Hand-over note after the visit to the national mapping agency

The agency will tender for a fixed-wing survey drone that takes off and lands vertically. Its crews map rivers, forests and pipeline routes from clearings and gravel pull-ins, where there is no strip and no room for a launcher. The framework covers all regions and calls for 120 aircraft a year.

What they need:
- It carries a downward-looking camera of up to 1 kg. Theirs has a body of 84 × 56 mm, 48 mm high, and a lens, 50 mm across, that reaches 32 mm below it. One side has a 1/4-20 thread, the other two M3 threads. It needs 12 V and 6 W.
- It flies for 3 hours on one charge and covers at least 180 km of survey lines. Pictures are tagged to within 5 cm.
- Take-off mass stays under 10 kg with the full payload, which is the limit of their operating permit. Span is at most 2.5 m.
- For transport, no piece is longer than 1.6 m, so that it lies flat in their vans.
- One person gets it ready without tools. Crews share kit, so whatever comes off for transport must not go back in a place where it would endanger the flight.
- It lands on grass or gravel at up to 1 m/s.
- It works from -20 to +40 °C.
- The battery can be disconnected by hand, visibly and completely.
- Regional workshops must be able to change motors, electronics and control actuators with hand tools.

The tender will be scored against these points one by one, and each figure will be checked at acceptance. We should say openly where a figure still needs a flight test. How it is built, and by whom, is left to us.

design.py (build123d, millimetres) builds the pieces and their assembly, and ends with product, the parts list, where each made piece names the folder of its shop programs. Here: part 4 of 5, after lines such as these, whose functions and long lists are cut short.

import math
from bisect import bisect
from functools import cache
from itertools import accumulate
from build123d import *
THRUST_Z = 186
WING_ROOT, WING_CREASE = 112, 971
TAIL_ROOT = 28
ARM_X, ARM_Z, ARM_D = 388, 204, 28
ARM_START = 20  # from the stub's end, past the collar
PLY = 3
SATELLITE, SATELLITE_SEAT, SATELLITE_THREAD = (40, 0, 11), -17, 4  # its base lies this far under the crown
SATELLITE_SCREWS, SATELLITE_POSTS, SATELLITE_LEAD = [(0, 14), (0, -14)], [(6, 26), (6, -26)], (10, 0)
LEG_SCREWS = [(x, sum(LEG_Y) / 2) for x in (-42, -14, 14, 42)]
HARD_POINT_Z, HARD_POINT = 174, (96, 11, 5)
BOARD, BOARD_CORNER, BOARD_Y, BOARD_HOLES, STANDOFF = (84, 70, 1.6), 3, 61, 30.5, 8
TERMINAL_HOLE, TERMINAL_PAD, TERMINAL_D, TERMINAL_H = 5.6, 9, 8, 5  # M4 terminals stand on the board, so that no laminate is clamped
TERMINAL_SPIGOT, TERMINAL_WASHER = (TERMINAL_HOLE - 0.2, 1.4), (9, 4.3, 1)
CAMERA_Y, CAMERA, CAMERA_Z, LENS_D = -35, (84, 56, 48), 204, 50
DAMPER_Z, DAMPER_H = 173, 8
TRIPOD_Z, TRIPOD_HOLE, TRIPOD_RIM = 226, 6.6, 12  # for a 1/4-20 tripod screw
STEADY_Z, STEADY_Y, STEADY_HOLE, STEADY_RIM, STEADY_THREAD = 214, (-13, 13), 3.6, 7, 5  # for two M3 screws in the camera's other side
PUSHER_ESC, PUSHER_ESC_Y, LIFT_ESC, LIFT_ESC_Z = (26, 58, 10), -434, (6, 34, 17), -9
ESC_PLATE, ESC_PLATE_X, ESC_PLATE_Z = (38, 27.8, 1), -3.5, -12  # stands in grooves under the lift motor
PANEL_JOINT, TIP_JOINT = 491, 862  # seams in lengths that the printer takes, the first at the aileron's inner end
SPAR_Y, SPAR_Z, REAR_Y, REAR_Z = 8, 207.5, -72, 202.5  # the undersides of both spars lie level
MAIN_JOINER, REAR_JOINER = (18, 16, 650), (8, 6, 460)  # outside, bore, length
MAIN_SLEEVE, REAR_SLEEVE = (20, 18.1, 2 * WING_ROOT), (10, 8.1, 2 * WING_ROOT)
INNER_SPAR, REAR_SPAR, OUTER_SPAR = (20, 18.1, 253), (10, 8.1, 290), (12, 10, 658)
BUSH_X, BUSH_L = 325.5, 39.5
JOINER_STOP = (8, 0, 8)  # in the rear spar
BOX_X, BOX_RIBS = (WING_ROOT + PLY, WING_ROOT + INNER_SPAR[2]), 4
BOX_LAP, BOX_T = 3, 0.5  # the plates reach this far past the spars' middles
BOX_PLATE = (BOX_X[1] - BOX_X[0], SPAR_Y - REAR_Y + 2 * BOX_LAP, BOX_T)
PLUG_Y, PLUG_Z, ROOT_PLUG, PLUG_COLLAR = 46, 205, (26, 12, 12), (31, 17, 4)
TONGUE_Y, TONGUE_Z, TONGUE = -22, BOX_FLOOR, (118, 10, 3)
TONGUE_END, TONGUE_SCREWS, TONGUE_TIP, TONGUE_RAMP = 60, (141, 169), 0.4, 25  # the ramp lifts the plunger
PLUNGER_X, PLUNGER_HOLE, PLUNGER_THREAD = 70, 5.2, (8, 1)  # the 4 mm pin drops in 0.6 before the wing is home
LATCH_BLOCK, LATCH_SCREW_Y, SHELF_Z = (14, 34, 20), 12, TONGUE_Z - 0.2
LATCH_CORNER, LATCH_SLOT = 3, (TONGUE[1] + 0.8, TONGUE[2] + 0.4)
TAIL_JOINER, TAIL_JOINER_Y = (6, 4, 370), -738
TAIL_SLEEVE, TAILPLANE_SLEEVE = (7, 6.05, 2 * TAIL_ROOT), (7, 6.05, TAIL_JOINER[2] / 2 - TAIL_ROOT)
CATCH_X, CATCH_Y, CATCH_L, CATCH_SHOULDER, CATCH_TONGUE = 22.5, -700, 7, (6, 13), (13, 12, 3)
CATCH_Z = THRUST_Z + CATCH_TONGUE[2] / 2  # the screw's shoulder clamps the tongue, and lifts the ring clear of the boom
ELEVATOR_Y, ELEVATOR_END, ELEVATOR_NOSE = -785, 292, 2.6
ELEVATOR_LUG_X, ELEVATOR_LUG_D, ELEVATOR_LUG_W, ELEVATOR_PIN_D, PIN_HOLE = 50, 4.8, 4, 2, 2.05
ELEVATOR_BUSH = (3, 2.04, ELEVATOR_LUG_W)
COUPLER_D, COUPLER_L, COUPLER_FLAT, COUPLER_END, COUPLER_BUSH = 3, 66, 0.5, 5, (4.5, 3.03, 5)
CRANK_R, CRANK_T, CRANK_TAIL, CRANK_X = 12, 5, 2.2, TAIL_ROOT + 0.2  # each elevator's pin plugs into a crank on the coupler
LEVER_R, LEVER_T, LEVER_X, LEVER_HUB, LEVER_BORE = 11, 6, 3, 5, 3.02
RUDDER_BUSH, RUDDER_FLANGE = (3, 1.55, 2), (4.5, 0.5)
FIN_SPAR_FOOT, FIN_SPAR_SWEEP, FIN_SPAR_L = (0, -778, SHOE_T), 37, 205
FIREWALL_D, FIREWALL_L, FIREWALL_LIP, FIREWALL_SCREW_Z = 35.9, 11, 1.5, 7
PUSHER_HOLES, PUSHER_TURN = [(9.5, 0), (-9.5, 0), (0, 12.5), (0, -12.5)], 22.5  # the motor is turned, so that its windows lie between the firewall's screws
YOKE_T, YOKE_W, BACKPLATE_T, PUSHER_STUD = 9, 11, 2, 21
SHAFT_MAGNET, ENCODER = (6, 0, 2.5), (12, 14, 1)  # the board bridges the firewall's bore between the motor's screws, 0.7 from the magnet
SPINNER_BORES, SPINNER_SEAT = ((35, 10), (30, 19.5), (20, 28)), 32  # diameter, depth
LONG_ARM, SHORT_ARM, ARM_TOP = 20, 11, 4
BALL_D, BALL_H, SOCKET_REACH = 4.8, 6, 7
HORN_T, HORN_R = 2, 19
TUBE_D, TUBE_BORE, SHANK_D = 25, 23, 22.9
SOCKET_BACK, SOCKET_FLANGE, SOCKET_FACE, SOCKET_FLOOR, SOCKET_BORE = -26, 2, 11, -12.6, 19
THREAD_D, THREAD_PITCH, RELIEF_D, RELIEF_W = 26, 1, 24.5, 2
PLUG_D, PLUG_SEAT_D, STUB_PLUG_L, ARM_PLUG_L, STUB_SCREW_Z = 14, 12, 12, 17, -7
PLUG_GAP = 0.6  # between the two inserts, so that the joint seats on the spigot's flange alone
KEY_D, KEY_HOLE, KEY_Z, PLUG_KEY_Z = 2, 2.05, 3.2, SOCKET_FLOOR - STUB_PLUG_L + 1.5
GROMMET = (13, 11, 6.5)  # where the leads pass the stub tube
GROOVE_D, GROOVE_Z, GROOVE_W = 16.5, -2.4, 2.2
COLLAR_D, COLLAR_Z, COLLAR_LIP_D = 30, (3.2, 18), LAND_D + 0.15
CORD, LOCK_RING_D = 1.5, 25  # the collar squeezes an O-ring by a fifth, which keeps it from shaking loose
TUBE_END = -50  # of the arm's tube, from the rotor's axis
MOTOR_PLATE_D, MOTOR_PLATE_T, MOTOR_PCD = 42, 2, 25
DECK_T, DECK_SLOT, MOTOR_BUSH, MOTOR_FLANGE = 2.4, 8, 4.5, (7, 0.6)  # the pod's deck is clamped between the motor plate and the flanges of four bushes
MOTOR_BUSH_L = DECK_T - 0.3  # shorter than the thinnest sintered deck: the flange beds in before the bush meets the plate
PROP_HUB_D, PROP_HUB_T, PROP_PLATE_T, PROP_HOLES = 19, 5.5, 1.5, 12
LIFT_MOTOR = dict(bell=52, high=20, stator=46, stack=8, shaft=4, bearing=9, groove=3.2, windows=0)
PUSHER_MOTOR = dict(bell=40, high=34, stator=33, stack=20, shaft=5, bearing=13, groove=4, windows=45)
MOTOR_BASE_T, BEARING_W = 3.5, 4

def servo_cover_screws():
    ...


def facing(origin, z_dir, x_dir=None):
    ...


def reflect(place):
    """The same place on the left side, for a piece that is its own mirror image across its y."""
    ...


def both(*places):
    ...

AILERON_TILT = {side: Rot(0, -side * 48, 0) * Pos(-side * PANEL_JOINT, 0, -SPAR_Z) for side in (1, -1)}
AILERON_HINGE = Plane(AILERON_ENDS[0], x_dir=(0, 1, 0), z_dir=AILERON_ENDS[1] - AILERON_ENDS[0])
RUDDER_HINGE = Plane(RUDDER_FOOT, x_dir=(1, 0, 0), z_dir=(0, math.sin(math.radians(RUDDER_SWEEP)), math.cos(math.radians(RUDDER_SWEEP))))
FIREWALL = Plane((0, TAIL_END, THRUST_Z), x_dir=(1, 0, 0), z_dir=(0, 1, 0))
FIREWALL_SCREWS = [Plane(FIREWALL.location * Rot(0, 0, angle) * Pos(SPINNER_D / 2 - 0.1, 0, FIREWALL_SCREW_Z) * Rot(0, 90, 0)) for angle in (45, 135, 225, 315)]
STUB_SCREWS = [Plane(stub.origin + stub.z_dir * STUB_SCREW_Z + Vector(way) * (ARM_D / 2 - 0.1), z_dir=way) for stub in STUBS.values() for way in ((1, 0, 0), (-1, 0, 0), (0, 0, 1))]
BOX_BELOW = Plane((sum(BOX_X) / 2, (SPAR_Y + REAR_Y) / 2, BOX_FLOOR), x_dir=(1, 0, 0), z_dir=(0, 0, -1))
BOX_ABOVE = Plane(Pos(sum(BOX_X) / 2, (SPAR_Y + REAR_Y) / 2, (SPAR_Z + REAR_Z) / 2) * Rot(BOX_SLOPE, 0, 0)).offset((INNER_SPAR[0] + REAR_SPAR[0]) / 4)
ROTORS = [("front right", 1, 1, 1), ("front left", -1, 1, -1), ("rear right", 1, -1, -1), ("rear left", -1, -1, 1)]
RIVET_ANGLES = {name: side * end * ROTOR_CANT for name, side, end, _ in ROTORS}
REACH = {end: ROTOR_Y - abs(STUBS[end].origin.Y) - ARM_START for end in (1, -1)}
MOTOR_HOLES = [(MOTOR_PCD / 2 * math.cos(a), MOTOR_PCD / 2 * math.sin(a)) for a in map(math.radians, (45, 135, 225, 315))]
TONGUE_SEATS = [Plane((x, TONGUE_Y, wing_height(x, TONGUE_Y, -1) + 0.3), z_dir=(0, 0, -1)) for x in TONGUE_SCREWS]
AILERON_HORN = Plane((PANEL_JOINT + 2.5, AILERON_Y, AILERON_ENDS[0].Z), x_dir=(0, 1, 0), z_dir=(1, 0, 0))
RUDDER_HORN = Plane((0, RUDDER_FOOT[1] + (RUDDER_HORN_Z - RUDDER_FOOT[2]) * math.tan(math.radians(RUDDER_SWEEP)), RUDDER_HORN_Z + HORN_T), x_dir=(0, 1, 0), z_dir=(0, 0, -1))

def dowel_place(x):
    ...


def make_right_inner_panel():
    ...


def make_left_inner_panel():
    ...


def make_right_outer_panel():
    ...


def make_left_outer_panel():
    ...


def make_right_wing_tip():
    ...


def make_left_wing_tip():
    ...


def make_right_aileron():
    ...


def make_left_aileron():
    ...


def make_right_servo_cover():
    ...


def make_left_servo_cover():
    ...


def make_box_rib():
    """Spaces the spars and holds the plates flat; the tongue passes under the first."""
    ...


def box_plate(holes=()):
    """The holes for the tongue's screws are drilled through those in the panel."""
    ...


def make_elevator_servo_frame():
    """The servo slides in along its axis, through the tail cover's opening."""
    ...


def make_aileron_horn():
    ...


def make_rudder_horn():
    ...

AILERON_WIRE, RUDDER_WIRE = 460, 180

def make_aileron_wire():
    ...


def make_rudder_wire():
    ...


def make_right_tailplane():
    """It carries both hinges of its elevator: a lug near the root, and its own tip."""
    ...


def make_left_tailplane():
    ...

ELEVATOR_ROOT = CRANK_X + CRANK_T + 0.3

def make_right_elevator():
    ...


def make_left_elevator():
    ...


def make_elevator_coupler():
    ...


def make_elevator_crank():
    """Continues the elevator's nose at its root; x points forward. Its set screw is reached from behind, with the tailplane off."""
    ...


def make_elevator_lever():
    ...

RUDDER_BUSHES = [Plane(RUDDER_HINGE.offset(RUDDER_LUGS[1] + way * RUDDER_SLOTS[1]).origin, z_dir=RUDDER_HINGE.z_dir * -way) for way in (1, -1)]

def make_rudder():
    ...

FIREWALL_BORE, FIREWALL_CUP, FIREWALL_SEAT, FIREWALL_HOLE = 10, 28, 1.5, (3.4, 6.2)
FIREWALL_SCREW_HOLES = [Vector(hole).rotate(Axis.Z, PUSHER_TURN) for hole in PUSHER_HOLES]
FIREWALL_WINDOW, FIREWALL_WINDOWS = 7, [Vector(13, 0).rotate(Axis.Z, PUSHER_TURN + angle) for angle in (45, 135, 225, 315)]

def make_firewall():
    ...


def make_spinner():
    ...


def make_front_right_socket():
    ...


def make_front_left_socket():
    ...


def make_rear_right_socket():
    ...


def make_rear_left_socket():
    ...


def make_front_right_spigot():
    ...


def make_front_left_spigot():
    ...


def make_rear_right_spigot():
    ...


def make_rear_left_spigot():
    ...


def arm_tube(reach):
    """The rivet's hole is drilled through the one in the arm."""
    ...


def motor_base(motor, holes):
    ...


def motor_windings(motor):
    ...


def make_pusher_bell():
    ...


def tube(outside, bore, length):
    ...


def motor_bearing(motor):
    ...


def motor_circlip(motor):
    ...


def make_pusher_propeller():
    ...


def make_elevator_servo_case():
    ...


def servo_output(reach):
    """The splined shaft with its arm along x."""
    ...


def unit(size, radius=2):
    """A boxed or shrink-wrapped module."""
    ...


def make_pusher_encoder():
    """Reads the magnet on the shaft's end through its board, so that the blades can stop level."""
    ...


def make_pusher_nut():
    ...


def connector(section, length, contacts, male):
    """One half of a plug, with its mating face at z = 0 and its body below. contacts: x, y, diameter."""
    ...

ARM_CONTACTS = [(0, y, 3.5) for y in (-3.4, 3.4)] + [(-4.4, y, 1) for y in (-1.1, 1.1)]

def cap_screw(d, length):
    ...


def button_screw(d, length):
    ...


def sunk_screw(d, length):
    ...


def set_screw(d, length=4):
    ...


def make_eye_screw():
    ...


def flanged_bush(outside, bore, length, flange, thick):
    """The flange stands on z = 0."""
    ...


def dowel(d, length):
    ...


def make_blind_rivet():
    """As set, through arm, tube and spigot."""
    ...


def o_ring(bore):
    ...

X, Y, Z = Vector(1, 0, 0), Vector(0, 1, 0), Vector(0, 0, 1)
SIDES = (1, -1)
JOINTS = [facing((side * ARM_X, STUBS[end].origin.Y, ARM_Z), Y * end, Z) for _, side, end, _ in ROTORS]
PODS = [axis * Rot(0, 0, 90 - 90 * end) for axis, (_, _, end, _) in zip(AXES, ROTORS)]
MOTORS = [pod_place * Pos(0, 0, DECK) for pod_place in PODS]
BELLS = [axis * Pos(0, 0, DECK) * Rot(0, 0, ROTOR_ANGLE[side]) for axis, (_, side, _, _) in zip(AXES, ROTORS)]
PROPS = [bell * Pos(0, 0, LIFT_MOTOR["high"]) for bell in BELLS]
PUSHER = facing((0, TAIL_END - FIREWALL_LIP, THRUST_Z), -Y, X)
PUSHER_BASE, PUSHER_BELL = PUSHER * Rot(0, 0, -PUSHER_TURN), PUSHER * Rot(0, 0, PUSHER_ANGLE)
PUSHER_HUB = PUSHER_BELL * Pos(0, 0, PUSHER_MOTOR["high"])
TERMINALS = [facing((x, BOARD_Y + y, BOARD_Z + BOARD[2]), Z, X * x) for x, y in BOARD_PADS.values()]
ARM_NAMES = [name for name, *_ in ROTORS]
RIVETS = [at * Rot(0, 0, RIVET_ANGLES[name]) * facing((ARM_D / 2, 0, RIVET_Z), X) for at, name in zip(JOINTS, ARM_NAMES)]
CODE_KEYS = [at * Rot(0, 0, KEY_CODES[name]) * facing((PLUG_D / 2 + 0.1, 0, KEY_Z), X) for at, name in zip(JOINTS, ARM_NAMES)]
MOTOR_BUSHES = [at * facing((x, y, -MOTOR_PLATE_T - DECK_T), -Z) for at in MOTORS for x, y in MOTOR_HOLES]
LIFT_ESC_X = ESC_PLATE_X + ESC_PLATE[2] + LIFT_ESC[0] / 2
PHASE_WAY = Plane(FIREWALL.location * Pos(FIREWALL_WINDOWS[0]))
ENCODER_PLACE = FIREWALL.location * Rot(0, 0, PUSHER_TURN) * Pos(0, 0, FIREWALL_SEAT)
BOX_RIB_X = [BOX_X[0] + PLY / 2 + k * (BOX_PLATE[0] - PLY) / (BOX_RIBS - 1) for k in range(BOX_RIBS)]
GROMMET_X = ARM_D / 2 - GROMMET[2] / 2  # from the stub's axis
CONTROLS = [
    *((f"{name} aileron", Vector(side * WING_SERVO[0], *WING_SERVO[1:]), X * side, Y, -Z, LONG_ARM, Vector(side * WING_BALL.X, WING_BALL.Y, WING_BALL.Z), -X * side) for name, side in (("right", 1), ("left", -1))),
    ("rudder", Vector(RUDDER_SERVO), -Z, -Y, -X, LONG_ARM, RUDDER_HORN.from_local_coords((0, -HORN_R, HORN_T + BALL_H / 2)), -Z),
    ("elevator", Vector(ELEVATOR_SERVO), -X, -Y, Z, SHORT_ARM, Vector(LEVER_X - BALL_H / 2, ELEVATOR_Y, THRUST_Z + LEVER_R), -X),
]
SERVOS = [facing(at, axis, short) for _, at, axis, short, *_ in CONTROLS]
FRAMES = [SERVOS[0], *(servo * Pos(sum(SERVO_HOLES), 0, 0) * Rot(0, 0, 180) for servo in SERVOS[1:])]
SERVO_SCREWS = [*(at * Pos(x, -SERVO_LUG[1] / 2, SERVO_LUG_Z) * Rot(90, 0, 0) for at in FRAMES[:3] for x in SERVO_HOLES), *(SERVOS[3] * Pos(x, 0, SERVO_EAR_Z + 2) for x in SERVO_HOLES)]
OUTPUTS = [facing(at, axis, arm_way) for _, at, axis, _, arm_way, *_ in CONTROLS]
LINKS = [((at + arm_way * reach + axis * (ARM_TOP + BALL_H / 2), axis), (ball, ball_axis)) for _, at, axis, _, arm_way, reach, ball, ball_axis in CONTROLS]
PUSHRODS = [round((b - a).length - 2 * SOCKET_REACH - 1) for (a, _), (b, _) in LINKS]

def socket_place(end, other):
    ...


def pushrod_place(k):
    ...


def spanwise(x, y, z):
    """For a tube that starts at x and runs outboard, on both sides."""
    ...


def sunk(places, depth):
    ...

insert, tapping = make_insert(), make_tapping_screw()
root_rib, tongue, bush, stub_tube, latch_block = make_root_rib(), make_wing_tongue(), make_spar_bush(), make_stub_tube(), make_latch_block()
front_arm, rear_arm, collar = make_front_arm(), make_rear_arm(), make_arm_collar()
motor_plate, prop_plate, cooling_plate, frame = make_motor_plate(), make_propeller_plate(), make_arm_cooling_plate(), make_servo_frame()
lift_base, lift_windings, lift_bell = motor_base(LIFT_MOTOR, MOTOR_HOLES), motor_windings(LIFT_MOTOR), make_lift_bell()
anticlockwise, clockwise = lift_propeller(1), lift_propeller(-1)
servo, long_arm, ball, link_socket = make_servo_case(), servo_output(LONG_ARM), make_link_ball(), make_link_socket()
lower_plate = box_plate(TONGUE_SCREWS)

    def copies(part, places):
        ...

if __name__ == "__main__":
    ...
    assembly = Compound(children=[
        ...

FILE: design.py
        Location() * make_right_inner_panel(),  # Right inner panel-1
        Location() * make_left_inner_panel(),  # Left inner panel-1
        Location() * make_right_outer_panel(),  # Right outer panel-1
        Location() * make_left_outer_panel(),  # Left outer panel-1
        Location() * make_right_wing_tip(),  # Right wing tip-1
        Location() * make_left_wing_tip(),  # Left wing tip-1
        AILERON_TILT[1].inverse() * make_right_aileron(),  # Right aileron-1
        AILERON_TILT[-1].inverse() * make_left_aileron(),  # Left aileron-1
        *copies(root_rib, [Plane.YZ.offset(x).location for x in (WING_ROOT, -WING_ROOT - PLY)]),  # Root rib
        *copies(tube(*INNER_SPAR), spanwise(WING_ROOT, SPAR_Y, SPAR_Z)),  # Inner spar
        *copies(tube(*REAR_SPAR), spanwise(WING_ROOT, REAR_Y, REAR_Z)),  # Rear spar
        *copies(tube(*JOINER_STOP), spanwise(REAR_JOINER[2] / 2 + 0.5, REAR_Y, REAR_Z)),  # Joiner stop
        *copies(make_box_rib(), [Plane.YZ.offset(side * x - PLY / 2).location for side in SIDES for x in BOX_RIB_X]),  # Box rib
        *copies(box_plate(), both(BOX_ABOVE.location)),  # Upper box plate
        BOX_BELOW.location * lower_plate,  # Lower box plate-1
        reflect(BOX_BELOW.location * Pos(0, 0, BOX_T) * Rot(180, 0, 0)) * lower_plate,  # Lower box plate-2
        *copies(tube(*OUTER_SPAR), spanwise(BUSH_X, SPAR_Y, SPAR_Z)),  # Outer spar
        *copies(bush, spanwise(BUSH_X, SPAR_Y, SPAR_Z)),  # Spar bush
        *copies(tube(3, 0, 12), both(*(dowel_place(x).offset(-6).location for x in (PANEL_JOINT, TIP_JOINT)))),  # Panel dowel
        *copies(tongue, both(Pos(TONGUE_END, TONGUE_Y, TONGUE_Z))),  # Wing tongue
        *copies(sunk_screw(3, 10), both(*sunk(TONGUE_SEATS, 0))),  # Tongue screw
        *copies(stub_tube, [Pos(side * ARM_X, 0, ARM_Z) for side in SIDES]),  # Stub tube
        *copies(tube(*GROMMET), [facing((side * (ARM_X + way * GROMMET_X) - GROMMET[2] / 2, PLUG_Y - 4, ARM_Z + 2), X) for side in SIDES for way in SIDES]),  # Stub grommet
        *copies(make_aileron_wire(), both(AILERON_HINGE.offset(2).location)),  # Aileron wire
        *copies(make_aileron_horn(), [AILERON_HORN.location, AILERON_HORN.offset(-2 * AILERON_HORN.origin.X - HORN_T).location]),  # Aileron horn
        Location() * make_right_servo_cover(),  # Right servo cover-1
        Location() * make_left_servo_cover(),  # Left servo cover-1
        *copies(tapping, both(*sunk(servo_cover_screws(), 0))),  # Servo cover screw

        *copies(frame, FRAMES[:3]),  # Servo frame
        FRAMES[3] * make_elevator_servo_frame(),  # Elevator servo frame-1
        *copies(servo, SERVOS[:3]),  # Servo case
        SERVOS[3] * make_elevator_servo_case(),  # Elevator servo case-1
        *copies(long_arm, OUTPUTS[:3]),  # Servo output
        OUTPUTS[3] * servo_output(SHORT_ARM),  # Elevator servo output-1
        *copies(tapping, SERVO_SCREWS),  # Servo screw
        *copies(ball, [facing(*end) for link in LINKS for end in link]),  # Link ball
        *copies(link_socket, [socket_place(*ends) for a, b in LINKS for ends in ((a, b), (b, a))]),  # Link socket
        *copies(cap_screw(2, 8), [facing(at + axis * BALL_H / 2, axis) for link in LINKS for at, axis in link]),  # Link screw
        *copies(tube(3, 0, PUSHRODS[0]), [pushrod_place(0), pushrod_place(1)]),  # Aileron pushrod
        pushrod_place(2) * tube(3, 0, PUSHRODS[2]),  # Rudder pushrod-1
        pushrod_place(3) * tube(3, 0, PUSHRODS[3]),  # Elevator pushrod-1

        Location() * make_right_tailplane(),  # Right tailplane-1
        Location() * make_left_tailplane(),  # Left tailplane-1
        Location() * make_right_elevator(),  # Right elevator-1
        Location() * make_left_elevator(),  # Left elevator-1
        *copies(tube(*ELEVATOR_BUSH), spanwise(ELEVATOR_LUG_X - ELEVATOR_LUG_W / 2, ELEVATOR_Y, THRUST_Z)),  # Elevator bush
        *copies(dowel(ELEVATOR_PIN_D, 24), spanwise(ELEVATOR_ROOT + 2, ELEVATOR_Y, THRUST_Z)),  # Elevator root pin
        *copies(dowel(ELEVATOR_PIN_D, 16), spanwise(ELEVATOR_END - 8.5, ELEVATOR_Y, THRUST_Z)),  # Elevator tip pin
        *copies(dowel(ELEVATOR_PIN_D, 12), spanwise(ELEVATOR_ROOT - 4.7, ELEVATOR_Y - CRANK_R, THRUST_Z)),  # Elevator drive pin
        facing((-TAIL_ROOT, TAIL_JOINER_Y, THRUST_Z), X) * tube(*TAIL_SLEEVE),  # Tail sleeve-1
        *copies(tube(*TAILPLANE_SLEEVE), spanwise(TAIL_ROOT, TAIL_JOINER_Y, THRUST_Z)),  # Tailplane sleeve
        facing((-TAIL_JOINER[2] / 2, TAIL_JOINER_Y, THRUST_Z), X) * tube(*TAIL_JOINER),  # Tail joiner-1
        *copies(insert, [facing((side * CATCH_X, CATCH_Y, THRUST_Z - 6.2), -Z) for side in SIDES]),  # Catch insert
        *copies(make_eye_screw(), [Pos(side * CATCH_X, CATCH_Y, CATCH_Z) for side in SIDES]),  # Tailplane catch
        Pos(0, ELEVATOR_Y, THRUST_Z) * make_elevator_coupler(),  # Elevator coupler-1
        *copies(tube(*COUPLER_BUSH), spanwise(TAIL_ROOT - COUPLER_BUSH[2], ELEVATOR_Y, THRUST_Z)),  # Coupler bush
        *copies(make_elevator_crank(), spanwise(CRANK_X, ELEVATOR_Y, THRUST_Z)),  # Elevator crank
        *copies(set_screw(2), [facing((side * (CRANK_X + CRANK_T / 2), ELEVATOR_Y - LEVER_HUB, THRUST_Z), -Y) for side in SIDES]),  # Crank set screw
        facing((LEVER_X, ELEVATOR_Y, THRUST_Z), X, Y) * make_elevator_lever(),  # Elevator lever-1
        facing((LEVER_X + LEVER_T / 2, ELEVATOR_Y - LEVER_HUB, THRUST_Z), -Y) * set_screw(2.5),  # Lever set screw-1
        Location() * make_rudder(),  # Rudder-1
        RUDDER_HORN.location * make_rudder_horn(),  # Rudder horn-1
        *copies(flanged_bush(*RUDDER_BUSH, *RUDDER_FLANGE), sunk(RUDDER_BUSHES, 0)),  # Rudder bush
        RUDDER_HINGE.offset(140 - RUDDER_WIRE).location * make_rudder_wire(),  # Rudder wire-1

        FIREWALL.location * make_firewall(),  # Firewall-1
        PHASE_WAY.offset(-FIREWALL_LIP).location * tube(FIREWALL_WINDOW, 5.4, 6),  # Firewall grommet-1
        *copies(sunk_screw(3, 6), sunk(FIREWALL_SCREWS, 0)),  # Firewall screw
        *copies(cap_screw(3, 6), [FIREWALL.location * Pos(at + Z * FIREWALL_SEAT) for at in FIREWALL_SCREW_HOLES]),  # Pusher screw
        PUSHER_BASE * motor_base(PUSHER_MOTOR, PUSHER_HOLES),  # Pusher motor base-1
        PUSHER_BASE * motor_windings(PUSHER_MOTOR),  # Pusher motor windings-1

        *copies(motor_bearing(PUSHER_MOTOR), [PUSHER * Pos(0, 0, z) for z in (1.5, PUSHER_MOTOR["high"] - 3.8 - BEARING_W)]),  # Pusher motor bearing
        PUSHER_BELL * make_pusher_bell(),  # Pusher motor bell-1
        PUSHER_BELL * Pos(0, 0, 0.85) * motor_circlip(PUSHER_MOTOR),  # Pusher motor circlip-1
        PUSHER_BELL * Pos(0, 0, 0.2 - SHAFT_MAGNET[2]) * tube(*SHAFT_MAGNET),  # Shaft magnet-1
        ENCODER_PLACE * make_pusher_encoder(),  # Pusher encoder-1
        PUSHER_HUB * make_pusher_propeller(),  # Pusher propeller-1
        PUSHER_HUB * Pos(0, 0, BACKPLATE_T + YOKE_T) * tube(12, 6.4, 1.6),  # Pusher washer-1
        PUSHER_HUB * Pos(0, 0, BACKPLATE_T + YOKE_T + 1.6) * make_pusher_nut(),  # Pusher nut-1
        PUSHER_HUB * Pos(0, 0, BACKPLATE_T) * make_spinner(),  # Spinner-1
        PUSHER_HUB * Pos(0, 0, BACKPLATE_T + SPINNER_SEAT) * cap_screw(2.5, 20),  # Spinner screw-1

        JOINTS[0] * make_front_right_socket(),  # Front right socket-1
        JOINTS[1] * make_front_left_socket(),  # Front left socket-1
        JOINTS[2] * make_rear_right_socket(),  # Rear right socket-1
        JOINTS[3] * make_rear_left_socket(),  # Rear left socket-1
        *copies(dowel(KEY_D, 5), [at * facing((PLUG_SEAT_D / 2, 0, PLUG_KEY_Z), X) for at in JOINTS]),  # Connector key
        *copies(button_screw(2.5, 5), both(*sunk(STUB_SCREWS, 0))),  # Stub screw
        *copies(connector((PLUG_D,), STUB_PLUG_L, ARM_CONTACTS, False), [at * Pos(0, 0, SOCKET_FLOOR) for at in JOINTS]),  # Stub connector
        *copies(connector((PLUG_D,), ARM_PLUG_L, ARM_CONTACTS, True), [at * Pos(0, 0, SOCKET_FLOOR + PLUG_GAP) * Rot(180, 0, 0) for at in JOINTS]),  # Arm connector
        JOINTS[0] * make_front_right_spigot(),  # Front right spigot-1
        JOINTS[1] * make_front_left_spigot(),  # Front left spigot-1
        JOINTS[2] * make_rear_right_spigot(),  # Rear right spigot-1
        JOINTS[3] * make_rear_left_spigot(),  # Rear left spigot-1
        *copies(dowel(KEY_D, 6), [at * facing((PLUG_SEAT_D / 2, 0, KEY_Z), X) for at in JOINTS]),  # Arm key
        *copies(dowel(KEY_D, 5), CODE_KEYS),  # Code key
        *copies(o_ring(GROOVE_D), [at * Pos(0, 0, GROOVE_Z + GROOVE_W / 2) for at in JOINTS]),  # Arm O-ring
        *copies(o_ring(LOCK_RING_D), [at * Pos(0, 0, (SOCKET_FLANGE + COLLAR_Z[0]) / 2) for at in JOINTS]),  # Collar O-ring
        *copies(collar, JOINTS),  # Arm collar
        *copies(front_arm, PODS[:2]),  # Front arm
        *copies(rear_arm, PODS[2:]),  # Rear arm
        *copies(arm_tube(REACH[1]), [at * Pos(0, 0, ARM_START) * Rot(0, 0, RIVET_ANGLES[name]) for at, name in zip(JOINTS[:2], ARM_NAMES[:2])]),  # Front arm tube
        *copies(arm_tube(REACH[-1]), [at * Pos(0, 0, ARM_START) * Rot(0, 0, RIVET_ANGLES[name]) for at, name in zip(JOINTS[2:], ARM_NAMES[2:])]),  # Rear arm tube
        *copies(make_blind_rivet(), RIVETS),  # Arm rivet
        *copies(cooling_plate, [at * facing((ESC_PLATE_X, 0, ESC_PLATE_Z + ESC_PLATE[1] / 2), X, Y) for at in PODS]),  # Arm cooling plate
        *copies(unit(LIFT_ESC, 1), [at * Pos(LIFT_ESC_X, 0, LIFT_ESC_Z) for at in PODS]),  # Lift controller
        *copies(motor_plate, [at * Pos(0, 0, -MOTOR_PLATE_T) for at in MOTORS]),  # Motor plate
        *copies(flanged_bush(MOTOR_BUSH, 3.2, MOTOR_BUSH_L, *MOTOR_FLANGE), MOTOR_BUSHES),  # Motor bush
        *copies(cap_screw(3, 8), [at * Pos(0, 0, MOTOR_FLANGE[1]) for at in MOTOR_BUSHES]),  # Motor screw
        *copies(lift_base, MOTORS),  # Lift motor base
        *copies(lift_windings, MOTORS),  # Lift motor windings
        *copies(motor_bearing(LIFT_MOTOR), [at * Pos(0, 0, z) for at in MOTORS for z in (1.5, LIFT_MOTOR["high"] - 3.8 - BEARING_W)]),  # Lift motor bearing
        *copies(lift_bell, BELLS),  # Lift motor bell
        *copies(motor_circlip(LIFT_MOTOR), [at * Pos(0, 0, 0.85) for at in BELLS]),  # Lift motor circlip
        *copies(anticlockwise, [PROPS[0], PROPS[3]]),  # Anticlockwise propeller
        *copies(clockwise, [PROPS[1], PROPS[2]]),  # Clockwise propeller
        *copies(prop_plate, [at * Pos(0, 0, PROP_HUB_T) for at in PROPS]),  # Propeller plate
        *copies(button_screw(3, 10), [at * Pos(way * PROP_HOLES / 2, 0, PROP_HUB_T + PROP_PLATE_T) for at in PROPS for way in SIDES]),  # Propeller screw
    ])


# ======== The product ========
GREY, BLACK, BRIGHT, DARK = "#d2d4d5 paint", "#1f2022 paint", "anodised aluminium", "black anodised"
ALUMINIUM = "aluminium 6061-T6"


def made(names, material, finish, **more):
    return {name: {"folder": name.lower().replace(" ", "_"), "material": material, "finish": finish, **more} for name in names.split(", ")}


def bought(what, grams, finish, material, **more):
    return {"bought": what, "grams": grams, "finish": finish, "material": material, **more}


def carbon(outside, bore, length):
    what = f"carbon fibre tube {outside:g} x {bore:g}, {length:g} long" if bore else f"carbon fibre rod {outside:g}, {length:g} long"
    return bought(what, round(math.pi / 4 * (outside ** 2 - bore ** 2) * length * 0.00155, 1), "black plastic", "carbon fibre")


def thread(d, pitch, a, b, male=False):
    return {"male": male, "d": d, "pitch": pitch, "from": list(a), "to": list(b)}


def motor_pieces(name, what, grams, base_holes, bell_threads, finish):
    base, windings, bell, bearing = grams
    return {f"{name} motor base": bought(what, base, finish, "aluminium 7075", threads=[thread(3, 0.5, (x, y, 0), (x, y, MOTOR_BASE_T)) for x, y in base_holes]),
            f"{name} motor windings": bought(what, windings, "copper", "copper on silicon steel"),
            f"{name} motor bearing": bought(what, bearing, "steel", "bearing steel"),
            f"{name} motor bell": bought(what, bell, finish, "aluminium and steel", threads=bell_threads),
            f"{name} motor circlip": bought(what, 0.1, "blackened steel", "spring steel")}


SERVO_TORQUE, SERVO_SPEED = 0.7, 500
SERVO_NAME, ELEVATOR_SERVO_NAME = (f"digital wing servo 30 x 10 x 30, {lugs} lugs, metal gears 300:1, 7.4 V, {SERVO_TORQUE} N m" for lugs in ("flat", "upright"))
LINK_NAME, LATCH_NAME, PLUNGER_NAME = "ball link M2 with 4.8 ball, for a 3 mm rod", "sprung canopy latch, 3 mm bolt", "index plunger M8x1, pin 4, travel 4, no rest position"
STUD_END = PUSHER_MOTOR["high"] + PUSHER_STUD
SOCKETS, SPIGOTS = ([f"{name.capitalize()} {part}" for name in ARM_NAMES] for part in ("socket", "spigot"))
PIECES = {
    **made("Right shell, Left shell, Hatch", "ASA", GREY),
    **made("Tail section, Right fairing, Left fairing, Fin fillet, Nose strip, Rear panel, Tail cover, Belly panel, Receiver cap, Rudder", "PA12", GREY),
    **made(", ".join(f"{side} {part}" for part in ("inner panel", "outer panel", "wing tip", "aileron", "servo cover", "tailplane", "elevator") for side in ("Right", "Left")), "PA12", GREY),
    **made("Front arm, Rear arm", "PA12", BLACK),
    **made("Keel, Front bearer, Rear bearer, Belly frame, Receiver ring, Latch saddle, Terminal guard, Hatch tongue, Hatch arch, Hatch rail, Rear frame, Air duct, Battery cleat, Spar bush, Servo frame, Elevator servo frame", "PA12", "white plastic"),
    **made("Nose bulkhead, Main bulkhead, Rear bulkhead, Tail bulkhead, Battery tray, Avionics tray, Receiver tray, Root rib, Box rib", "plywood", "plywood"),
    **made("Leg bow", "aluminium 7075-T6", GREY),
    **made("Camera bracket", "aluminium 5052-H32", DARK),
    **made("Motor plate, Propeller plate", ALUMINIUM, DARK),
    **made("Arm cooling plate, Stub tube", ALUMINIUM, BRIGHT),
    **made("Pusher cooling plate", "aluminium 6063-T6", DARK),
    **made("Hard point", ALUMINIUM, BRIGHT, threads=[thread(4, 0.7, (x, 0, 0), (x, 0, HARD_POINT[2])) for x, _ in LEG_SCREWS]),
    **made("Wing tongue", "aluminium 7075-T6", BRIGHT),
    **made("Aileron horn, Rudder horn, Elevator lever, Elevator crank, Firewall", ALUMINIUM, DARK),
    **made("Latch block", "acetal (POM)", "white plastic", threads=[thread(*PLUNGER_THREAD, (0, 0, LATCH_BLOCK[2]), (0, 0, LATCH_SLOT[1]))]),
    **made(", ".join(SOCKETS), ALUMINIUM, BRIGHT, threads=[thread(THREAD_D, THREAD_PITCH, (0, 0, SOCKET_FACE), (0, 0, SOCKET_FLANGE + RELIEF_W), True)]),
    **made("Arm collar", ALUMINIUM, BRIGHT, threads=[thread(THREAD_D, THREAD_PITCH, (0, 0, COLLAR_Z[0]), (0, 0, SOCKET_FACE))]),
    **made(", ".join(SPIGOTS), ALUMINIUM, DARK),
    **made("Spinner", "acetal (POM)", "black plastic"),
    **made("Elevator coupler, Aileron wire, Rudder wire", "stainless steel 304", "stainless steel"),
    **made("Camera window", "acrylic", "clear"),
    **made("Fin shoe", "rubber", "#c4c6c7 plastic"),
    **made("Socket collar", "rubber", "black rubber"),
    **made("Autopilot pad, Battery stop", "foam", "dark grey plastic"),
    **made("Power board", "FR4", "green"),

    **motor_pieces("Lift", "brushless outrunner motor 4608, 340 KV, 25 V 28 A, shaft 4", (16, 70, 48, 1), MOTOR_HOLES,
                   [thread(3, 0.5, (x, 0, LIFT_MOTOR["high"]), (x, 0, LIFT_MOTOR["high"] - 3.6)) for x in (PROP_HOLES / 2, -PROP_HOLES / 2)], "#3a3b3e paint"),
    **motor_pieces("Pusher", "brushless outrunner motor 3320, 450 KV, 25 V 35 A, shaft M6", (16, 82, 58, 2.3), PUSHER_HOLES,
                   [thread(6, 1, (0, 0, STUD_END), (0, 0, PUSHER_MOTOR["high"] + 8), True), thread(2.5, 0.45, (0, 0, STUD_END), (0, 0, STUD_END - 9))], DARK),
    "Anticlockwise propeller": bought("carbon propeller 18 x 6.1, CCW", 32, "black plastic", "carbon fibre"),
    "Clockwise propeller": bought("carbon propeller 18 x 6.1, CW", 32, "black plastic", "carbon fibre"),
    "Pusher propeller": bought("carbon pusher propeller 14 x 10 with yoke and backplate", 40, "black plastic", "carbon fibre"),
    "Shaft magnet": bought("encoder magnet 6 x 2.5, magnetised across", 0.5, "steel", "neodymium"),
    "Pusher encoder": bought("magnetic shaft encoder board 12 x 14, 5 V", 0.7, "green", "circuit board"),
    "Lift controller": bought("brushless speed controller 45 A, 6S, 34 x 17, with current limit", 12, "blue plastic", "circuit board"),
    "Pusher controller": bought("brushless speed controller 60 A, 6S, with encoder input and set stop angle", 45, "blue plastic", "circuit board"),
    "Servo case": bought(SERVO_NAME, 20, "#8c1d2a paint", "aluminium"),
    "Servo output": bought(SERVO_NAME, 2, DARK, "steel and aluminium", threads=[thread(2, 0.4, (LONG_ARM, 0, ARM_TOP), (LONG_ARM, 0, ARM_TOP - 2.5))]),
    "Elevator servo case": bought(ELEVATOR_SERVO_NAME, 20, "#8c1d2a paint", "aluminium"),
    "Elevator servo output": bought(ELEVATOR_SERVO_NAME, 2, DARK, "steel and aluminium", threads=[thread(2, 0.4, (SHORT_ARM, 0, ARM_TOP), (SHORT_ARM, 0, ARM_TOP - 2.5))]),
    "Link ball": bought(LINK_NAME, 0.4, "brass", "brass"),
    "Link socket": bought(LINK_NAME, 0.3, "black plastic", "PA6"),
    "Battery": bought("semi-solid lithium-ion pouch pack 6S, 21.6 V 30 Ah, 150 A, 300 A peak, with 200 A fuse, protection board and thermistor", 2520, "#27508f plastic", "lithium-ion cells"),
    "Battery strap": bought("hook-and-loop strap 20 x 400", 7, "black fabric", "fabric", flexible=True),
    "Main plug": bought("QS8-S anti-spark plug, 110 A, 300 A peak", 17, "black plastic", "PA6 and brass"),
    "Battery plug": bought("QS8-S anti-spark socket, 110 A, 300 A peak", 17, "black plastic", "PA6 and brass"),
    **{name: bought(f"upright crimp ring lug M4, for {gauge} AWG", grams, "tin", "tinned copper") for name, gauge, grams in (("Ring lug", 8, 2.7), ("Wing lug", 12, 1.8), ("Pusher lug", 14, 1.6))},
    "Terminal nut": bought("solder-on terminal nut M4, 180 A", 1.7, "tin", "tinned brass", threads=[thread(4, 0.7, (0, 0, TERMINAL_H), (0, 0, -TERMINAL_SPIGOT[1]))]),
    "Terminal washer": bought("conical spring washer DIN 6796 M4, 9 x 4.3 x 1", 0.4, "stainless steel", "stainless spring steel"),  # drawn pressed flat, from 1.3
    "Root socket": bought("blind-mate socket, 2 x 60 A and 6 signals", 7, "black plastic", "PBT and brass"),
    "Root plug": bought("blind-mate plug, 2 x 60 A and 6 signals", 7, "black plastic", "PBT and brass"),
    "Stub connector": bought("round socket insert 14, 2 x 35 A and 2 signals", 4, "yellow plastic", "PA6 and brass"),
    "Arm connector": bought("round plug insert 14, 2 x 35 A and 2 signals", 4, "yellow plastic", "PA6 and brass"),
    "Autopilot": bought("autopilot with IMU, barometer and 14 outputs, 5 V 3 W", 73, "#d9772b plastic", "aluminium and plastic"),
    "Satellite receiver": bought("RTK satellite receiver with compass, 5 V 0.6 W", 30, "black plastic", "plastic",
                                 threads=[thread(3, 0.5, (*spot, 0), (*spot, SATELLITE_THREAD)) for spot in SATELLITE_SCREWS]),
    "Telemetry radio": bought("telemetry radio 900 MHz with built-in aerial, 5 V 3 W", 26, "dark grey plastic", "plastic"),
    "Control receiver": bought("control receiver 2.4 GHz, 5 V 0.3 W", 8, "black plastic", "plastic"),
    "Aerial": bought("button aerial 2.4 GHz with lead", 2, "black plastic", "plastic"),
    "Airspeed sensor": bought("airspeed sensor module, I2C, 5 V 0.02 W", 5, "black plastic", "plastic"),
    "Pitot tube": bought("pitot-static tube 4 x 90", 5, DARK, "aluminium"),
    "Safety switch": bought("lit safety push switch 8, 3.3 V", 3, "red plastic", "plastic"),
    "Buzzer": bought("piezo buzzer 14, 5 V", 2, "black plastic", "plastic"),
    "Camera": bought("mapping camera 61 MP with 35 mm lens, 12 V 6 W", 500, "black paint", "magnesium and glass",
                     threads=[thread(6.35, 1.27, (CAMERA[0] / 2, 0, TRIPOD_Z - CAMERA_Z), (CAMERA[0] / 2 - 7, 0, TRIPOD_Z - CAMERA_Z)),
                              *(thread(3, 0.5, (-CAMERA[0] / 2, y, STEADY_Z - CAMERA_Z), (STEADY_THREAD - CAMERA[0] / 2, y, STEADY_Z - CAMERA_Z)) for y in STEADY_Y)]),
    "Camera screw": bought("camera screw 1/4-20 x 7", 5, "stainless steel", "stainless steel", threads=[thread(6.35, 1.27, (0, 0, 0), (0, 0, -7), True)]),
    "Camera damper": bought("rubber buffer mount 8 x 8 M3, stud and tapped hole", 2, "black rubber", "rubber and steel",
                            threads=[thread(3, 0.5, (0, 0, 0), (0, 0, -4.5), True), thread(3, 0.5, (0, 0, DAMPER_H), (0, 0, DAMPER_H - 4.2))]),
    "Latch washer": bought("large or penny washer ISO7093 M3, 9 x 0.8, zinc steel", 0.35, "zinc steel", "zinc steel"),
    "Cable tie": bought("cable tie 2.5 x 100", 0.3, "black plastic", "PA6", flexible=True),
    "Stub grommet": bought("rubber sleeve grommet 13 x 11, 6.5 long", 0.3, "black rubber", "rubber"),
    "Firewall grommet": bought("silicone sleeve grommet 7 x 5.4, 6 long", 0.1, "black rubber", "silicone"),
    "Motor bush": bought("flanged compression limiter for M3, 4.5 x 2.1 under the flange", 0.1, "aluminium", "aluminium"),
    "Coupler bush": bought("plain bush 3 x 4.5 x 5, sintered bronze", 0.3, "brass", "bronze"),
    "Elevator bush": bought("plain bush 2 x 3 x 4, sintered bronze", 0.1, "brass", "bronze"),
    "Rudder bush": bought("flanged plain bush 1.5 x 3 x 2.5, bronze", 0.1, "brass", "bronze"),
    "Arm rivet": bought("blind rivet 2.4 x 6, dome, aluminium, grip 2 to 4", 0.2, DARK, "aluminium", set=True),
    "Hatch latch case": bought(LATCH_NAME, 1.5, "black plastic", "PA6"),
    "Hatch latch bolt": bought(LATCH_NAME, 1.5, "steel", "steel"),
    "Wing plunger body": bought(PLUNGER_NAME, 6, "zinc steel", "zinc steel", threads=[thread(*PLUNGER_THREAD, (0, 0, -1), (0, 0, -15), True)]),
    "Wing plunger pin": bought(PLUNGER_NAME, 6, "black", "steel pin, blackened, with a pa6 knob"),
    "Tailplane catch": bought(f"shouldered eye screw M3 x {CATCH_L} with a nylon locking patch", 3.5, "stainless steel", "stainless steel", threads=[thread(3, 0.5, (0, 0, -1), (0, 0, -CATCH_L), True)]),
    "Board standoff": bought("hexagon standoff M3 x 8, female-female, 5.5 across flats, brass", 1.41, "brass", "brass",
                             threads=[thread(3, 0.5, (0, 0, 0), (0, 0, 4)), thread(3, 0.5, (0, 0, STANDOFF), (0, 0, 4))]),
    "Main sleeve": carbon(*MAIN_SLEEVE), "Rear sleeve": carbon(*REAR_SLEEVE), "Tail sleeve": carbon(*TAIL_SLEEVE), "Tailplane sleeve": carbon(*TAILPLANE_SLEEVE),
    "Main joiner": carbon(*MAIN_JOINER), "Rear joiner": carbon(*REAR_JOINER), "Tail joiner": carbon(*TAIL_JOINER),
    "Inner spar": carbon(*INNER_SPAR), "Rear spar": carbon(*REAR_SPAR), "Joiner stop": carbon(*JOINER_STOP), "Outer spar": carbon(*OUTER_SPAR), "Fin spar": carbon(5, 3, FIN_SPAR_L - 5),
    **{name: bought("carbon fibre sheet {2:g}, woven at 45 degrees, {0:g} x {1:g}".format(*BOX_PLATE), round(math.prod(BOX_PLATE) * 0.00155, 1), "black plastic", "carbon fibre")
       for name in ("Upper box plate", "Lower box plate")},
    "Front arm tube": carbon(TUBE_D, TUBE_BORE, REACH[1] + TUBE_END), "Rear arm tube": carbon(TUBE_D, TUBE_BORE, REACH[-1] + TUBE_END),
    "Aileron pushrod": carbon(3, 0, PUSHRODS[0]), "Rudder pushrod": carbon(3, 0, PUSHRODS[2]), "Elevator pushrod": carbon(3, 0, PUSHRODS[3]),
    "Foot": {"bought": "FOOT 10x3"}, "Arm O-ring": {"bought": "ORING 16.5x1.5"}, "Collar O-ring": {"bought": "ORING 25x1.5"},
    **{name: {"bought": "INSERT M3x4"} for name in ("Belly insert", "Tray insert", "Damper insert", "Latch insert", "Catch insert", "Cleat insert", "Receiver insert")},
    **{name: {"bought": size, "finish": "stainless steel"} for name, size in {
        "Rear panel screw": "TAPPING 2.2x6.5", "Tail cover screw": "TAPPING 2.2x6.5", "Servo cover screw": "TAPPING 2.2x6.5", "Servo screw": "TAPPING 2.2x6.5",
        "Belly screw": "ISO7380 M3x6", "Leg screw": "ISO7380 M4x16", "Tray screw": "ISO7380 M3x8", "Standoff screw": "ISO7380 M3x6", "Board screw": "ISO7380 M3x5",
        "Damper screw": "ISO7380 M3x5", "Latch screw": "ISO4762 M3x25", "Tongue screw": "ISO10642 M3x10", "Link screw": "ISO4762 M2x8", "Lever set screw": "ISO4026 M2.5x4",
        "Pusher screw": "ISO4762 M3x6", "Pusher washer": "ISO7089 M6", "Pusher nut": "ISO7040 M6", "Stub screw": "ISO7380 M2.5x5", "Motor screw": "ISO4762 M3x8",
        "Cleat screw": "ISO7380 M3x8", "Terminal screw": "ISO7380 M4x8", "Camera side screw": "ISO7380 M3x6", "Receiver screw": "ISO7380 M3x6", "Receiver tray screw": "ISO7380 M3x8", "Crank set screw": "ISO4026 M2x4", "Panel dowel": "ISO2338 3x12", "Elevator root pin": "ISO2338 2x24",
        "Elevator tip pin": "ISO2338 2x16", "Elevator drive pin": "ISO2338 2x12", "Arm key": "ISO2338 2x6", "Code key": "ISO2338 2x5", "Connector key": "ISO2338 2x5"}.items()},
    **{name: {"bought": size, "finish": "blackened steel"} for name, size in {"Firewall screw": "ISO10642 M3x6", "Spinner screw": "ISO4762 M2.5x20", "Propeller screw": "ISO7380 M3x10"}.items()},
}


def some(name, *numbers):
    return [f"{name}-{k}" for k in numbers]


def run(name, first, count):
    return some(name, *range(first, first + count))


def glue(base, *others):
    return [[other, base, "glue"] for other in others]


def put(names, way=None, travel=60):
    names = [names] if isinstance(names, str) else names
    return {"put": names, "from": list(way), "travel": travel} if way is not None else {"put": names}


def put_along(names, *path):
    return {**put(names), "path": [list(move) for move in path]}


def put_each(name, places, first=1, travel=30):
    """Screws or inserts that each come in along the z of their own place."""
    return [put(f"{name}-{k}", Plane(at).z_dir if isinstance(at, Location) else at.z_dir, travel) for k, at in enumerate(places, first)]


def group(name, *steps):
    return {"group": name, "steps": list(steps)}


def motor_copies(name, k):
    return [f"{name} motor {part}-{k}" for part in ("base", "windings", "bell", "circlip")] + run(f"{name} motor bearing", 2 * k - 1, 2)


PROPELLERS = ["Anticlockwise propeller-1", "Clockwise propeller-1", "Clockwise propeller-2", "Anticlockwise propeller-2"]
ARMS = [*some("Front arm", 1, 2), *some("Rear arm", 1, 2)]
ARM_TUBES = [*some("Front arm tube", 1, 2), *some("Rear arm tube", 1, 2)]
FRAME_COPIES = [*some("Servo frame", 1, 2, 3), "Elevator servo frame-1"]
CASE_COPIES = [*some("Servo case", 1, 2, 3), "Elevator servo case-1"]
LINK_RATIOS = [0.95, 0.95, 0.76, 1]  # the servo's angle for each degree of the surface
OUTPUT_COPIES = [*some("Servo output", 1, 2, 3), "Elevator servo output-1"]
PUSHROD_COPIES = [*some("Aileron pushrod", 1, 2), "Rudder pushrod-1", "Elevator pushrod-1"]
SURFACES = [["Right aileron-1", "Aileron horn-1"], ["Left aileron-1", "Aileron horn-2"], ["Rudder-1", "Rudder horn-1", *some("Rudder bush", 1, 2)],
            ["Elevator coupler-1", "Elevator lever-1", "Lever set screw-1", "Right elevator-1", "Left elevator-1",
             *(f"{name}-{k}" for name in ("Elevator crank", "Crank set screw", "Elevator root pin", "Elevator drive pin") for k in (1, 2))]]
HINGES = [(AILERON_HINGE.location, 20), (reflect(AILERON_HINGE.location), 20), (RUDDER_HINGE.location, 25), (facing((0, ELEVATOR_Y, THRUST_Z), X), 25)]

bodies, joints, loops, drives, joins = {"airframe": ["Right shell-1"]}, [], [], [], []


def hinge(name, place, on="airframe", **more):
    return {"name": name, "type": "hinge", "on": on, "moves": name, "at": list(place.position), "axis": list(Plane(place).z_dir), **more}


for k, (name, *_) in enumerate(ROTORS, 1):
    rotor = f"{name} rotor"
    bodies[rotor] = [f"Lift motor bell-{k}", f"Lift motor circlip-{k}", PROPELLERS[k - 1], f"Propeller plate-{k}", *run("Propeller screw", 2 * k - 1, 2)]
    joints.append(hinge(rotor, MOTORS[k - 1]))
    drives.append({"joint": rotor, "by": [f"Lift motor base-{k}", f"Lift motor bell-{k}"], "rated": 0.55, "peak": 0.78, "speed": 33000})
    socket_copy, spigot_copy = f"{SOCKETS[k - 1]}-1", f"{SPIGOTS[k - 1]}-1"
    joins += [*glue(ARM_TUBES[k - 1], ARMS[k - 1], spigot_copy), *glue(f"Arm cooling plate-{k}", f"Lift controller-{k}"),
              *glue(spigot_copy, f"Arm connector-{k}", f"Arm key-{k}", f"Code key-{k}"), [f"Arm rivet-{k}", spigot_copy, "stake"],
              *glue(socket_copy, f"Stub connector-{k}", f"Connector key-{k}", f"Stub tube-{2 - k % 2}")]

bodies["pusher"] = some("Pusher motor bell", 1) + [f"{name}-1" for name in ("Pusher motor circlip", "Shaft magnet", "Pusher propeller", "Pusher washer", "Pusher nut", "Spinner", "Spinner screw")]
joints.append(hinge("pusher", PUSHER))
drives.append({"joint": "pusher", "by": ["Pusher motor base-1", "Pusher motor bell-1"], "rated": 0.35, "peak": 0.7, "speed": 51000})

for k, ((name, *_), (place, travel), ((arm_ball, ball_axis), (horn_ball, _))) in enumerate(zip(CONTROLS, HINGES, LINKS), 1):
    bodies[name] = [*SURFACES[k - 1], f"Link ball-{2 * k}", f"Link screw-{2 * k}"]
    bodies[f"{name} servo"] = [OUTPUT_COPIES[k - 1], f"Link ball-{2 * k - 1}", f"Link screw-{2 * k - 1}"]
    bodies[f"{name} pushrod"] = [PUSHROD_COPIES[k - 1], *run("Link socket", 2 * k - 1, 2)]
    joints += [hinge(name, place, range=[-travel, travel]), hinge(f"{name} servo", SERVOS[k - 1]),
               {"name": f"{name} pushrod", "type": "ball", "on": f"{name} servo", "moves": f"{name} pushrod", "at": list(arm_ball), "axis": list(ball_axis)}]
    loops.append({"between": [f"{name} pushrod", name], "type": "ball", "at": list(horn_ball), "axis": list(ball_axis)})
    peak = SERVO_TORQUE * LINK_RATIOS[k - 1]
    drives.append({"joint": name, "by": [CASE_COPIES[k - 1], OUTPUT_COPIES[k - 1]], "rated": round(peak / 3, 2), "peak": round(peak, 2), "speed": SERVO_SPEED})
    joins += glue(PUSHROD_COPIES[k - 1], *run("Link socket", 2 * k - 1, 2))

BONDED_TO_SHELLS = ("Nose bulkhead", "Main bulkhead", "Rear bulkhead", "Keel", "Front bearer", "Rear bearer", "Belly frame", "Hatch arch", "Hatch rail", "Rear frame", "Receiver ring", "Nose strip",
                    "Latch saddle", "Main sleeve", "Rear sleeve", "Tail section", "Fin fillet")
for k, side in enumerate(("Right", "Left"), 1):
    inner, outer = f"{side} inner panel-1", f"{side} outer panel-1"
    spars, plates = [f"Inner spar-{k}", f"Rear spar-{k}"], [f"Upper box plate-{k}", f"Lower box plate-{k}"]
    joins += [*glue(inner, outer, f"Root rib-{k}", *spars, *plates, f"Stub tube-{k}", f"Servo frame-{k}", f"Panel dowel-{2 * k - 1}"),
              *(join for box_rib in run("Box rib", BOX_RIBS * (k - 1) + 1, BOX_RIBS) for join in glue(box_rib, *spars, *plates)), *(join for plate in plates for join in glue(plate, *spars)),
              *glue(f"Root rib-{k}", *spars), *glue(f"Rear spar-{k}", f"Joiner stop-{k}"), *glue(f"Stub tube-{k}", f"Rear spar-{k}", f"Outer spar-{k}"),
              # the hinge wire is bonded in its first lug only, and slides in the others
              *glue(outer, f"{side} wing tip-1", f"Aileron wire-{k}", f"Panel dowel-{2 * k}"), *glue(f"Spar bush-{k}", f"Inner spar-{k}", f"Outer spar-{k}"),
              *glue(f"Root rib-{k}", f"Root plug-{k}"), *glue(f"{side} aileron-1", f"Aileron horn-{k}"),
              *glue(f"{side} elevator-1", f"Elevator root pin-{k}", f"Elevator drive pin-{k}"), *glue(f"{side} tailplane-1", f"Elevator tip pin-{k}", f"Elevator bush-{k}", f"Tailplane sleeve-{k}"),
              *glue("Tail section-1", f"Coupler bush-{k}"), *glue("Rudder-1", f"Rudder bush-{k}"), *glue(f"Stub tube-{k}", *run("Stub grommet", 2 * k - 1, 2)),
              [f"Cable tie-{k}", "Avionics tray-1", "tie"], *glue("Hatch-1", f"Hatch latch case-{k}"), *glue("Leg bow-1", f"Foot-{k}"),
              *glue(f"Autopilot pad-{k}", "Avionics tray-1", "Autopilot-1"), [f"Battery strap-{k}", "Battery-1", "tie"], [f"Catch insert-{k}", "Tail section-1", "press"],
              *glue(f"{side} fairing-1", "Main sleeve-1", "Rear sleeve-1", f"Socket collar-{k}"), *glue(f"Socket collar-{k}", f"Root socket-{k}"),
              *glue(f"{side} shell-1", f"{side} fairing-1", f"Air duct-{k}", *(f"{name}-1" for name in BONDED_TO_SHELLS))]

joins += [
    ["Battery plug-1", "Main plug-1", "press"],  # held by its sprung contacts, and pulled by hand
    # Radio, control receiver, sensor, buzzer, pads, feet and the pusher's controller and encoder are on double-sided tape, and peel off for changing
    *glue("Right shell-1", "Left shell-1"), *glue("Main bulkhead-1", "Main plug-1", "Airspeed sensor-1"),
    *glue("Keel-1", "Hard point-1", "Main bulkhead-1"), *glue("Nose strip-1", "Pitot tube-1"), *glue("Receiver ring-1", "Aerial-1"),
    *glue("Latch saddle-1", "Main sleeve-1", "Rear sleeve-1"), *glue("Nose bulkhead-1", "Battery stop-1"), *glue("Hatch-1", "Hatch tongue-1"),
    *glue("Receiver cap-1", "Receiver ring-1"), *glue("Belly panel-1", "Camera window-1", "Safety switch-1", "Buzzer-1"),
    *glue("Rudder-1", "Rudder horn-1"), *glue("Firewall-1", "Firewall grommet-1", "Pusher encoder-1"), *glue("Pusher motor bell-1", "Shaft magnet-1"),
    *glue("Tail section-1", "Tail bulkhead-1", "Tail sleeve-1", "Fin spar-1", "Fin shoe-1", "Rudder wire-1", *FRAME_COPIES[2:]),
    *glue("Avionics tray-1", "Telemetry radio-1", "Control receiver-1", "Pusher cooling plate-1"), *glue("Pusher cooling plate-1", "Pusher controller-1"),
    *([nut, "Power board-1", "solder"] for nut in run("Terminal nut", 1, len(TERMINALS))), *glue("Power board-1", *run("Terminal guard", 1, 2)),
    # Knurled inserts, melted in
    *([insert_copy, host, "press"] for host, inserts in {
        "Belly frame-1": run("Belly insert", 1, 6), "Latch saddle-1": run("Latch insert", 1, 4), "Receiver ring-1": run("Receiver insert", 1, 2), "Keel-1": run("Tray insert", 1, 4),
        "Front bearer-1": run("Tray insert", 5, 2), "Rear bearer-1": run("Tray insert", 7, 2), "Belly panel-1": run("Damper insert", 1, 4),
        "Battery cleat-1": run("Cleat insert", 1, 2)}.items() for insert_copy in inserts),
]

# Screws that turn or shake have thread lock, which a key undoes
THREAD_LOCKED = {"Pusher motor bell-1": ["Spinner screw-1"], "Pusher motor base-1": run("Pusher screw", 1, 4), "Firewall-1": run("Firewall screw", 1, 4),
                 "Hard point-1": run("Leg screw", 1, 4), "Satellite receiver-1": run("Receiver screw", 1, 2), "Elevator lever-1": ["Lever set screw-1", "Link screw-8"], "Camera-1": ["Camera screw-1", *run("Camera side screw", 1, 2)],
                 "Aileron horn-1": ["Link screw-2"], "Aileron horn-2": ["Link screw-4"], "Rudder horn-1": ["Link screw-6"],
                 **{f"Wing tongue-{k}": run("Tongue screw", 2 * k - 1, 2) for k in (1, 2)}, **{f"Elevator crank-{k}": [f"Crank set screw-{k}"] for k in (1, 2)}}
THREAD_LOCKED |= {f"Terminal nut-{k}": [f"Terminal screw-{k}"] for k in range(1, len(TERMINALS) + 1)}
for k, first in enumerate((1, 7, 4, 10), 1):
    THREAD_LOCKED |= {f"Lift motor bell-{k}": run("Propeller screw", 2 * k - 1, 2), f"Lift motor base-{k}": run("Motor screw", 4 * k - 3, 4),
                      f"{SOCKETS[k - 1]}-1": run("Stub screw", first, 3), OUTPUT_COPIES[k - 1]: [f"Link screw-{2 * k - 1}"]}
joins += [join for host, screws in THREAD_LOCKED.items() for join in glue(host, *screws)]


# ---- Order of assembly ----
def servo_steps(k):
    """Frame, servo and screws all come through the cover's opening, so a servo is changed in place."""
    way = Plane(SERVO_SCREWS[2 * k - 1]).z_dir
    return [put(FRAME_COPIES[k - 1], way, 80), put([CASE_COPIES[k - 1], OUTPUT_COPIES[k - 1]], way, 80), put(run("Servo screw", 2 * k - 1, 2), way, 60)]


def link_steps(k):
    way = (LINKS[k - 1][1][0] - LINKS[k - 1][0][0]).normalized()
    return [put(PUSHROD_COPIES[k - 1]), *(put([f"Link socket-{end}", f"Link ball-{end}"], way * sign, 20) for end, sign in ((2 * k - 1, -1), (2 * k, 1)))]


def link_screws(k):
    return [put(f"Link screw-{2 * k - 1 + end}", LINKS[k - 1][end][1], 25) for end in (0, 1)]

def wing_steps(k, name, side):
    out, wire_way = X * side, Plane(HINGES[k - 1][0]).z_dir
    return [
        group(f"link {k}", *link_steps(k)),
        group(f"aileron {k}", put(f"{name} aileron-1"), put(f"Aileron horn-{k}", -Z, 30)),
        group(f"outer wing {k}", put(f"{name} outer panel-1"), put(f"Panel dowel-{2 * k}", out, 20), put(f"{name} wing tip-1", out, 30),
              put(f"@aileron {k}", -Y), put(f"Aileron wire-{k}", -wire_way, 480)),
        group(f"rear spar {k}", put(f"Rear spar-{k}"), put(f"Joiner stop-{k}", -out, 130)),
        group(f"torsion box {k}", put(f"Inner spar-{k}"), put(f"Spar bush-{k}", out), put(run("Box rib", BOX_RIBS * (k - 1) + 1, BOX_RIBS), -Y, 20), put(f"@rear spar {k}", -Y, 20),
              put(f"Lower box plate-{k}", -Z, 20), put(f"Upper box plate-{k}", BOX_ABOVE.z_dir, 20), put(f"Root rib-{k}", -out, 20)),
        *(group(f"socket {joint}", put(f"{SOCKETS[joint - 1]}-1"), put(f"Connector key-{joint}", Z, 15), put(f"Stub connector-{joint}", Y * end, 50), put(f"Collar O-ring-{joint}", Y * end, 20))
          for joint, end in ((k, 1), (k + 2, -1))),
        group(f"wing {k}", put(f"{name} inner panel-1"), put(f"Stub tube-{k}", Y, 250),
              *(put_along(f"Stub grommet-{n}", out * -way * GROMMET_X, Y * 70) for n, way in enumerate(SIDES, 2 * k - 1)),
              put(f"@socket {k}", Y, 40), put(f"@socket {k + 2}", -Y, 40),
              *put_each("Stub screw", sunk(STUB_SCREWS, 0) if side > 0 else map(reflect, sunk(STUB_SCREWS, 0)), 6 * k - 5, 12),
              put(f"@torsion box {k}", -out, 300), put(f"Outer spar-{k}", out, 200), put(f"Root plug-{k}", -out, 30),
              put(f"Wing tongue-{k}", -out, 80), put(run("Tongue screw", 2 * k - 1, 2), -Z, 25),
              put(f"Panel dowel-{2 * k - 1}", out, 20), put(f"@outer wing {k}", out, 510),
              *servo_steps(k), put(f"{name} servo cover-1", -Z, 30), put(run("Servo cover screw", 4 * k - 3, 4), -Z, 20),
              put(f"@link {k}", -Z, 30), *link_screws(k)),
        group(f"latch {k}", put(f"Latch block-{k}"), put([f"Wing plunger body-{k}", f"Wing plunger pin-{k}"], Z, 30)),
        # the latch is set on the tongue of the wing, which is held home
        put(f"@wing {k}", out, 240), put_along(f"@latch {k}", Z * 26, Y * 6 - out * 20, Z * 110),
        put_along(run("Latch washer", 2 * k - 1, 2), Z * 2, out * -30, Y * 20 + Z * 120), put(run("Latch screw", 2 * k - 1, 2), Z, 120),
        group(f"tailplane {k}", put(f"{name} tailplane-1"), put(f"Tailplane sleeve-{k}", -out, 180), put(f"Elevator bush-{k}", -out, 30), put(f"{name} elevator-1", -Y, 40),
              put([f"Elevator root pin-{k}", f"Elevator drive pin-{k}"], -out, 50), put(f"Elevator tip pin-{k}", out, 60)),
        put(f"@tailplane {k}", out, 180), put(f"Tailplane catch-{k}", Z, 130)]


def arm_steps(k, end):
    up, inward = Plane(MOTORS[k - 1]).z_dir, -Y * end
    return [
        group(f"controller {k}", put(f"Arm cooling plate-{k}"), put(f"Lift controller-{k}", Plane(PODS[k - 1]).x_dir, 20)),
        group(f"spigot {k}", put(f"{SPIGOTS[k - 1]}-1"), put(f"Arm key-{k}", Z, 15), put(f"Code key-{k}", Plane(CODE_KEYS[k - 1]).z_dir, 15), put(f"Arm O-ring-{k}", inward, 25),
              put(f"Arm connector-{k}", inward, 25), put(f"Arm collar-{k}", -inward, 70)),
        group(f"arm {k}", put(ARMS[k - 1]), put(ARM_TUBES[k - 1], inward, 240), put(f"@spigot {k}", inward, 60), put(f"Arm rivet-{k}", up, 15), put(f"@controller {k}", up, 40),
              put(run("Motor bush", 4 * k - 3, 4), -up, 40), put(f"Motor plate-{k}", up, 20), put(motor_copies("Lift", k), up, 30), put(run("Motor screw", 4 * k - 3, 4), -up, 50)),
        put(f"@arm {k}", -inward, 50),
        put(PROPELLERS[k - 1], up, 30), put(f"Propeller plate-{k}", up, 20), put(run("Propeller screw", 2 * k - 1, 2), up, 25)]
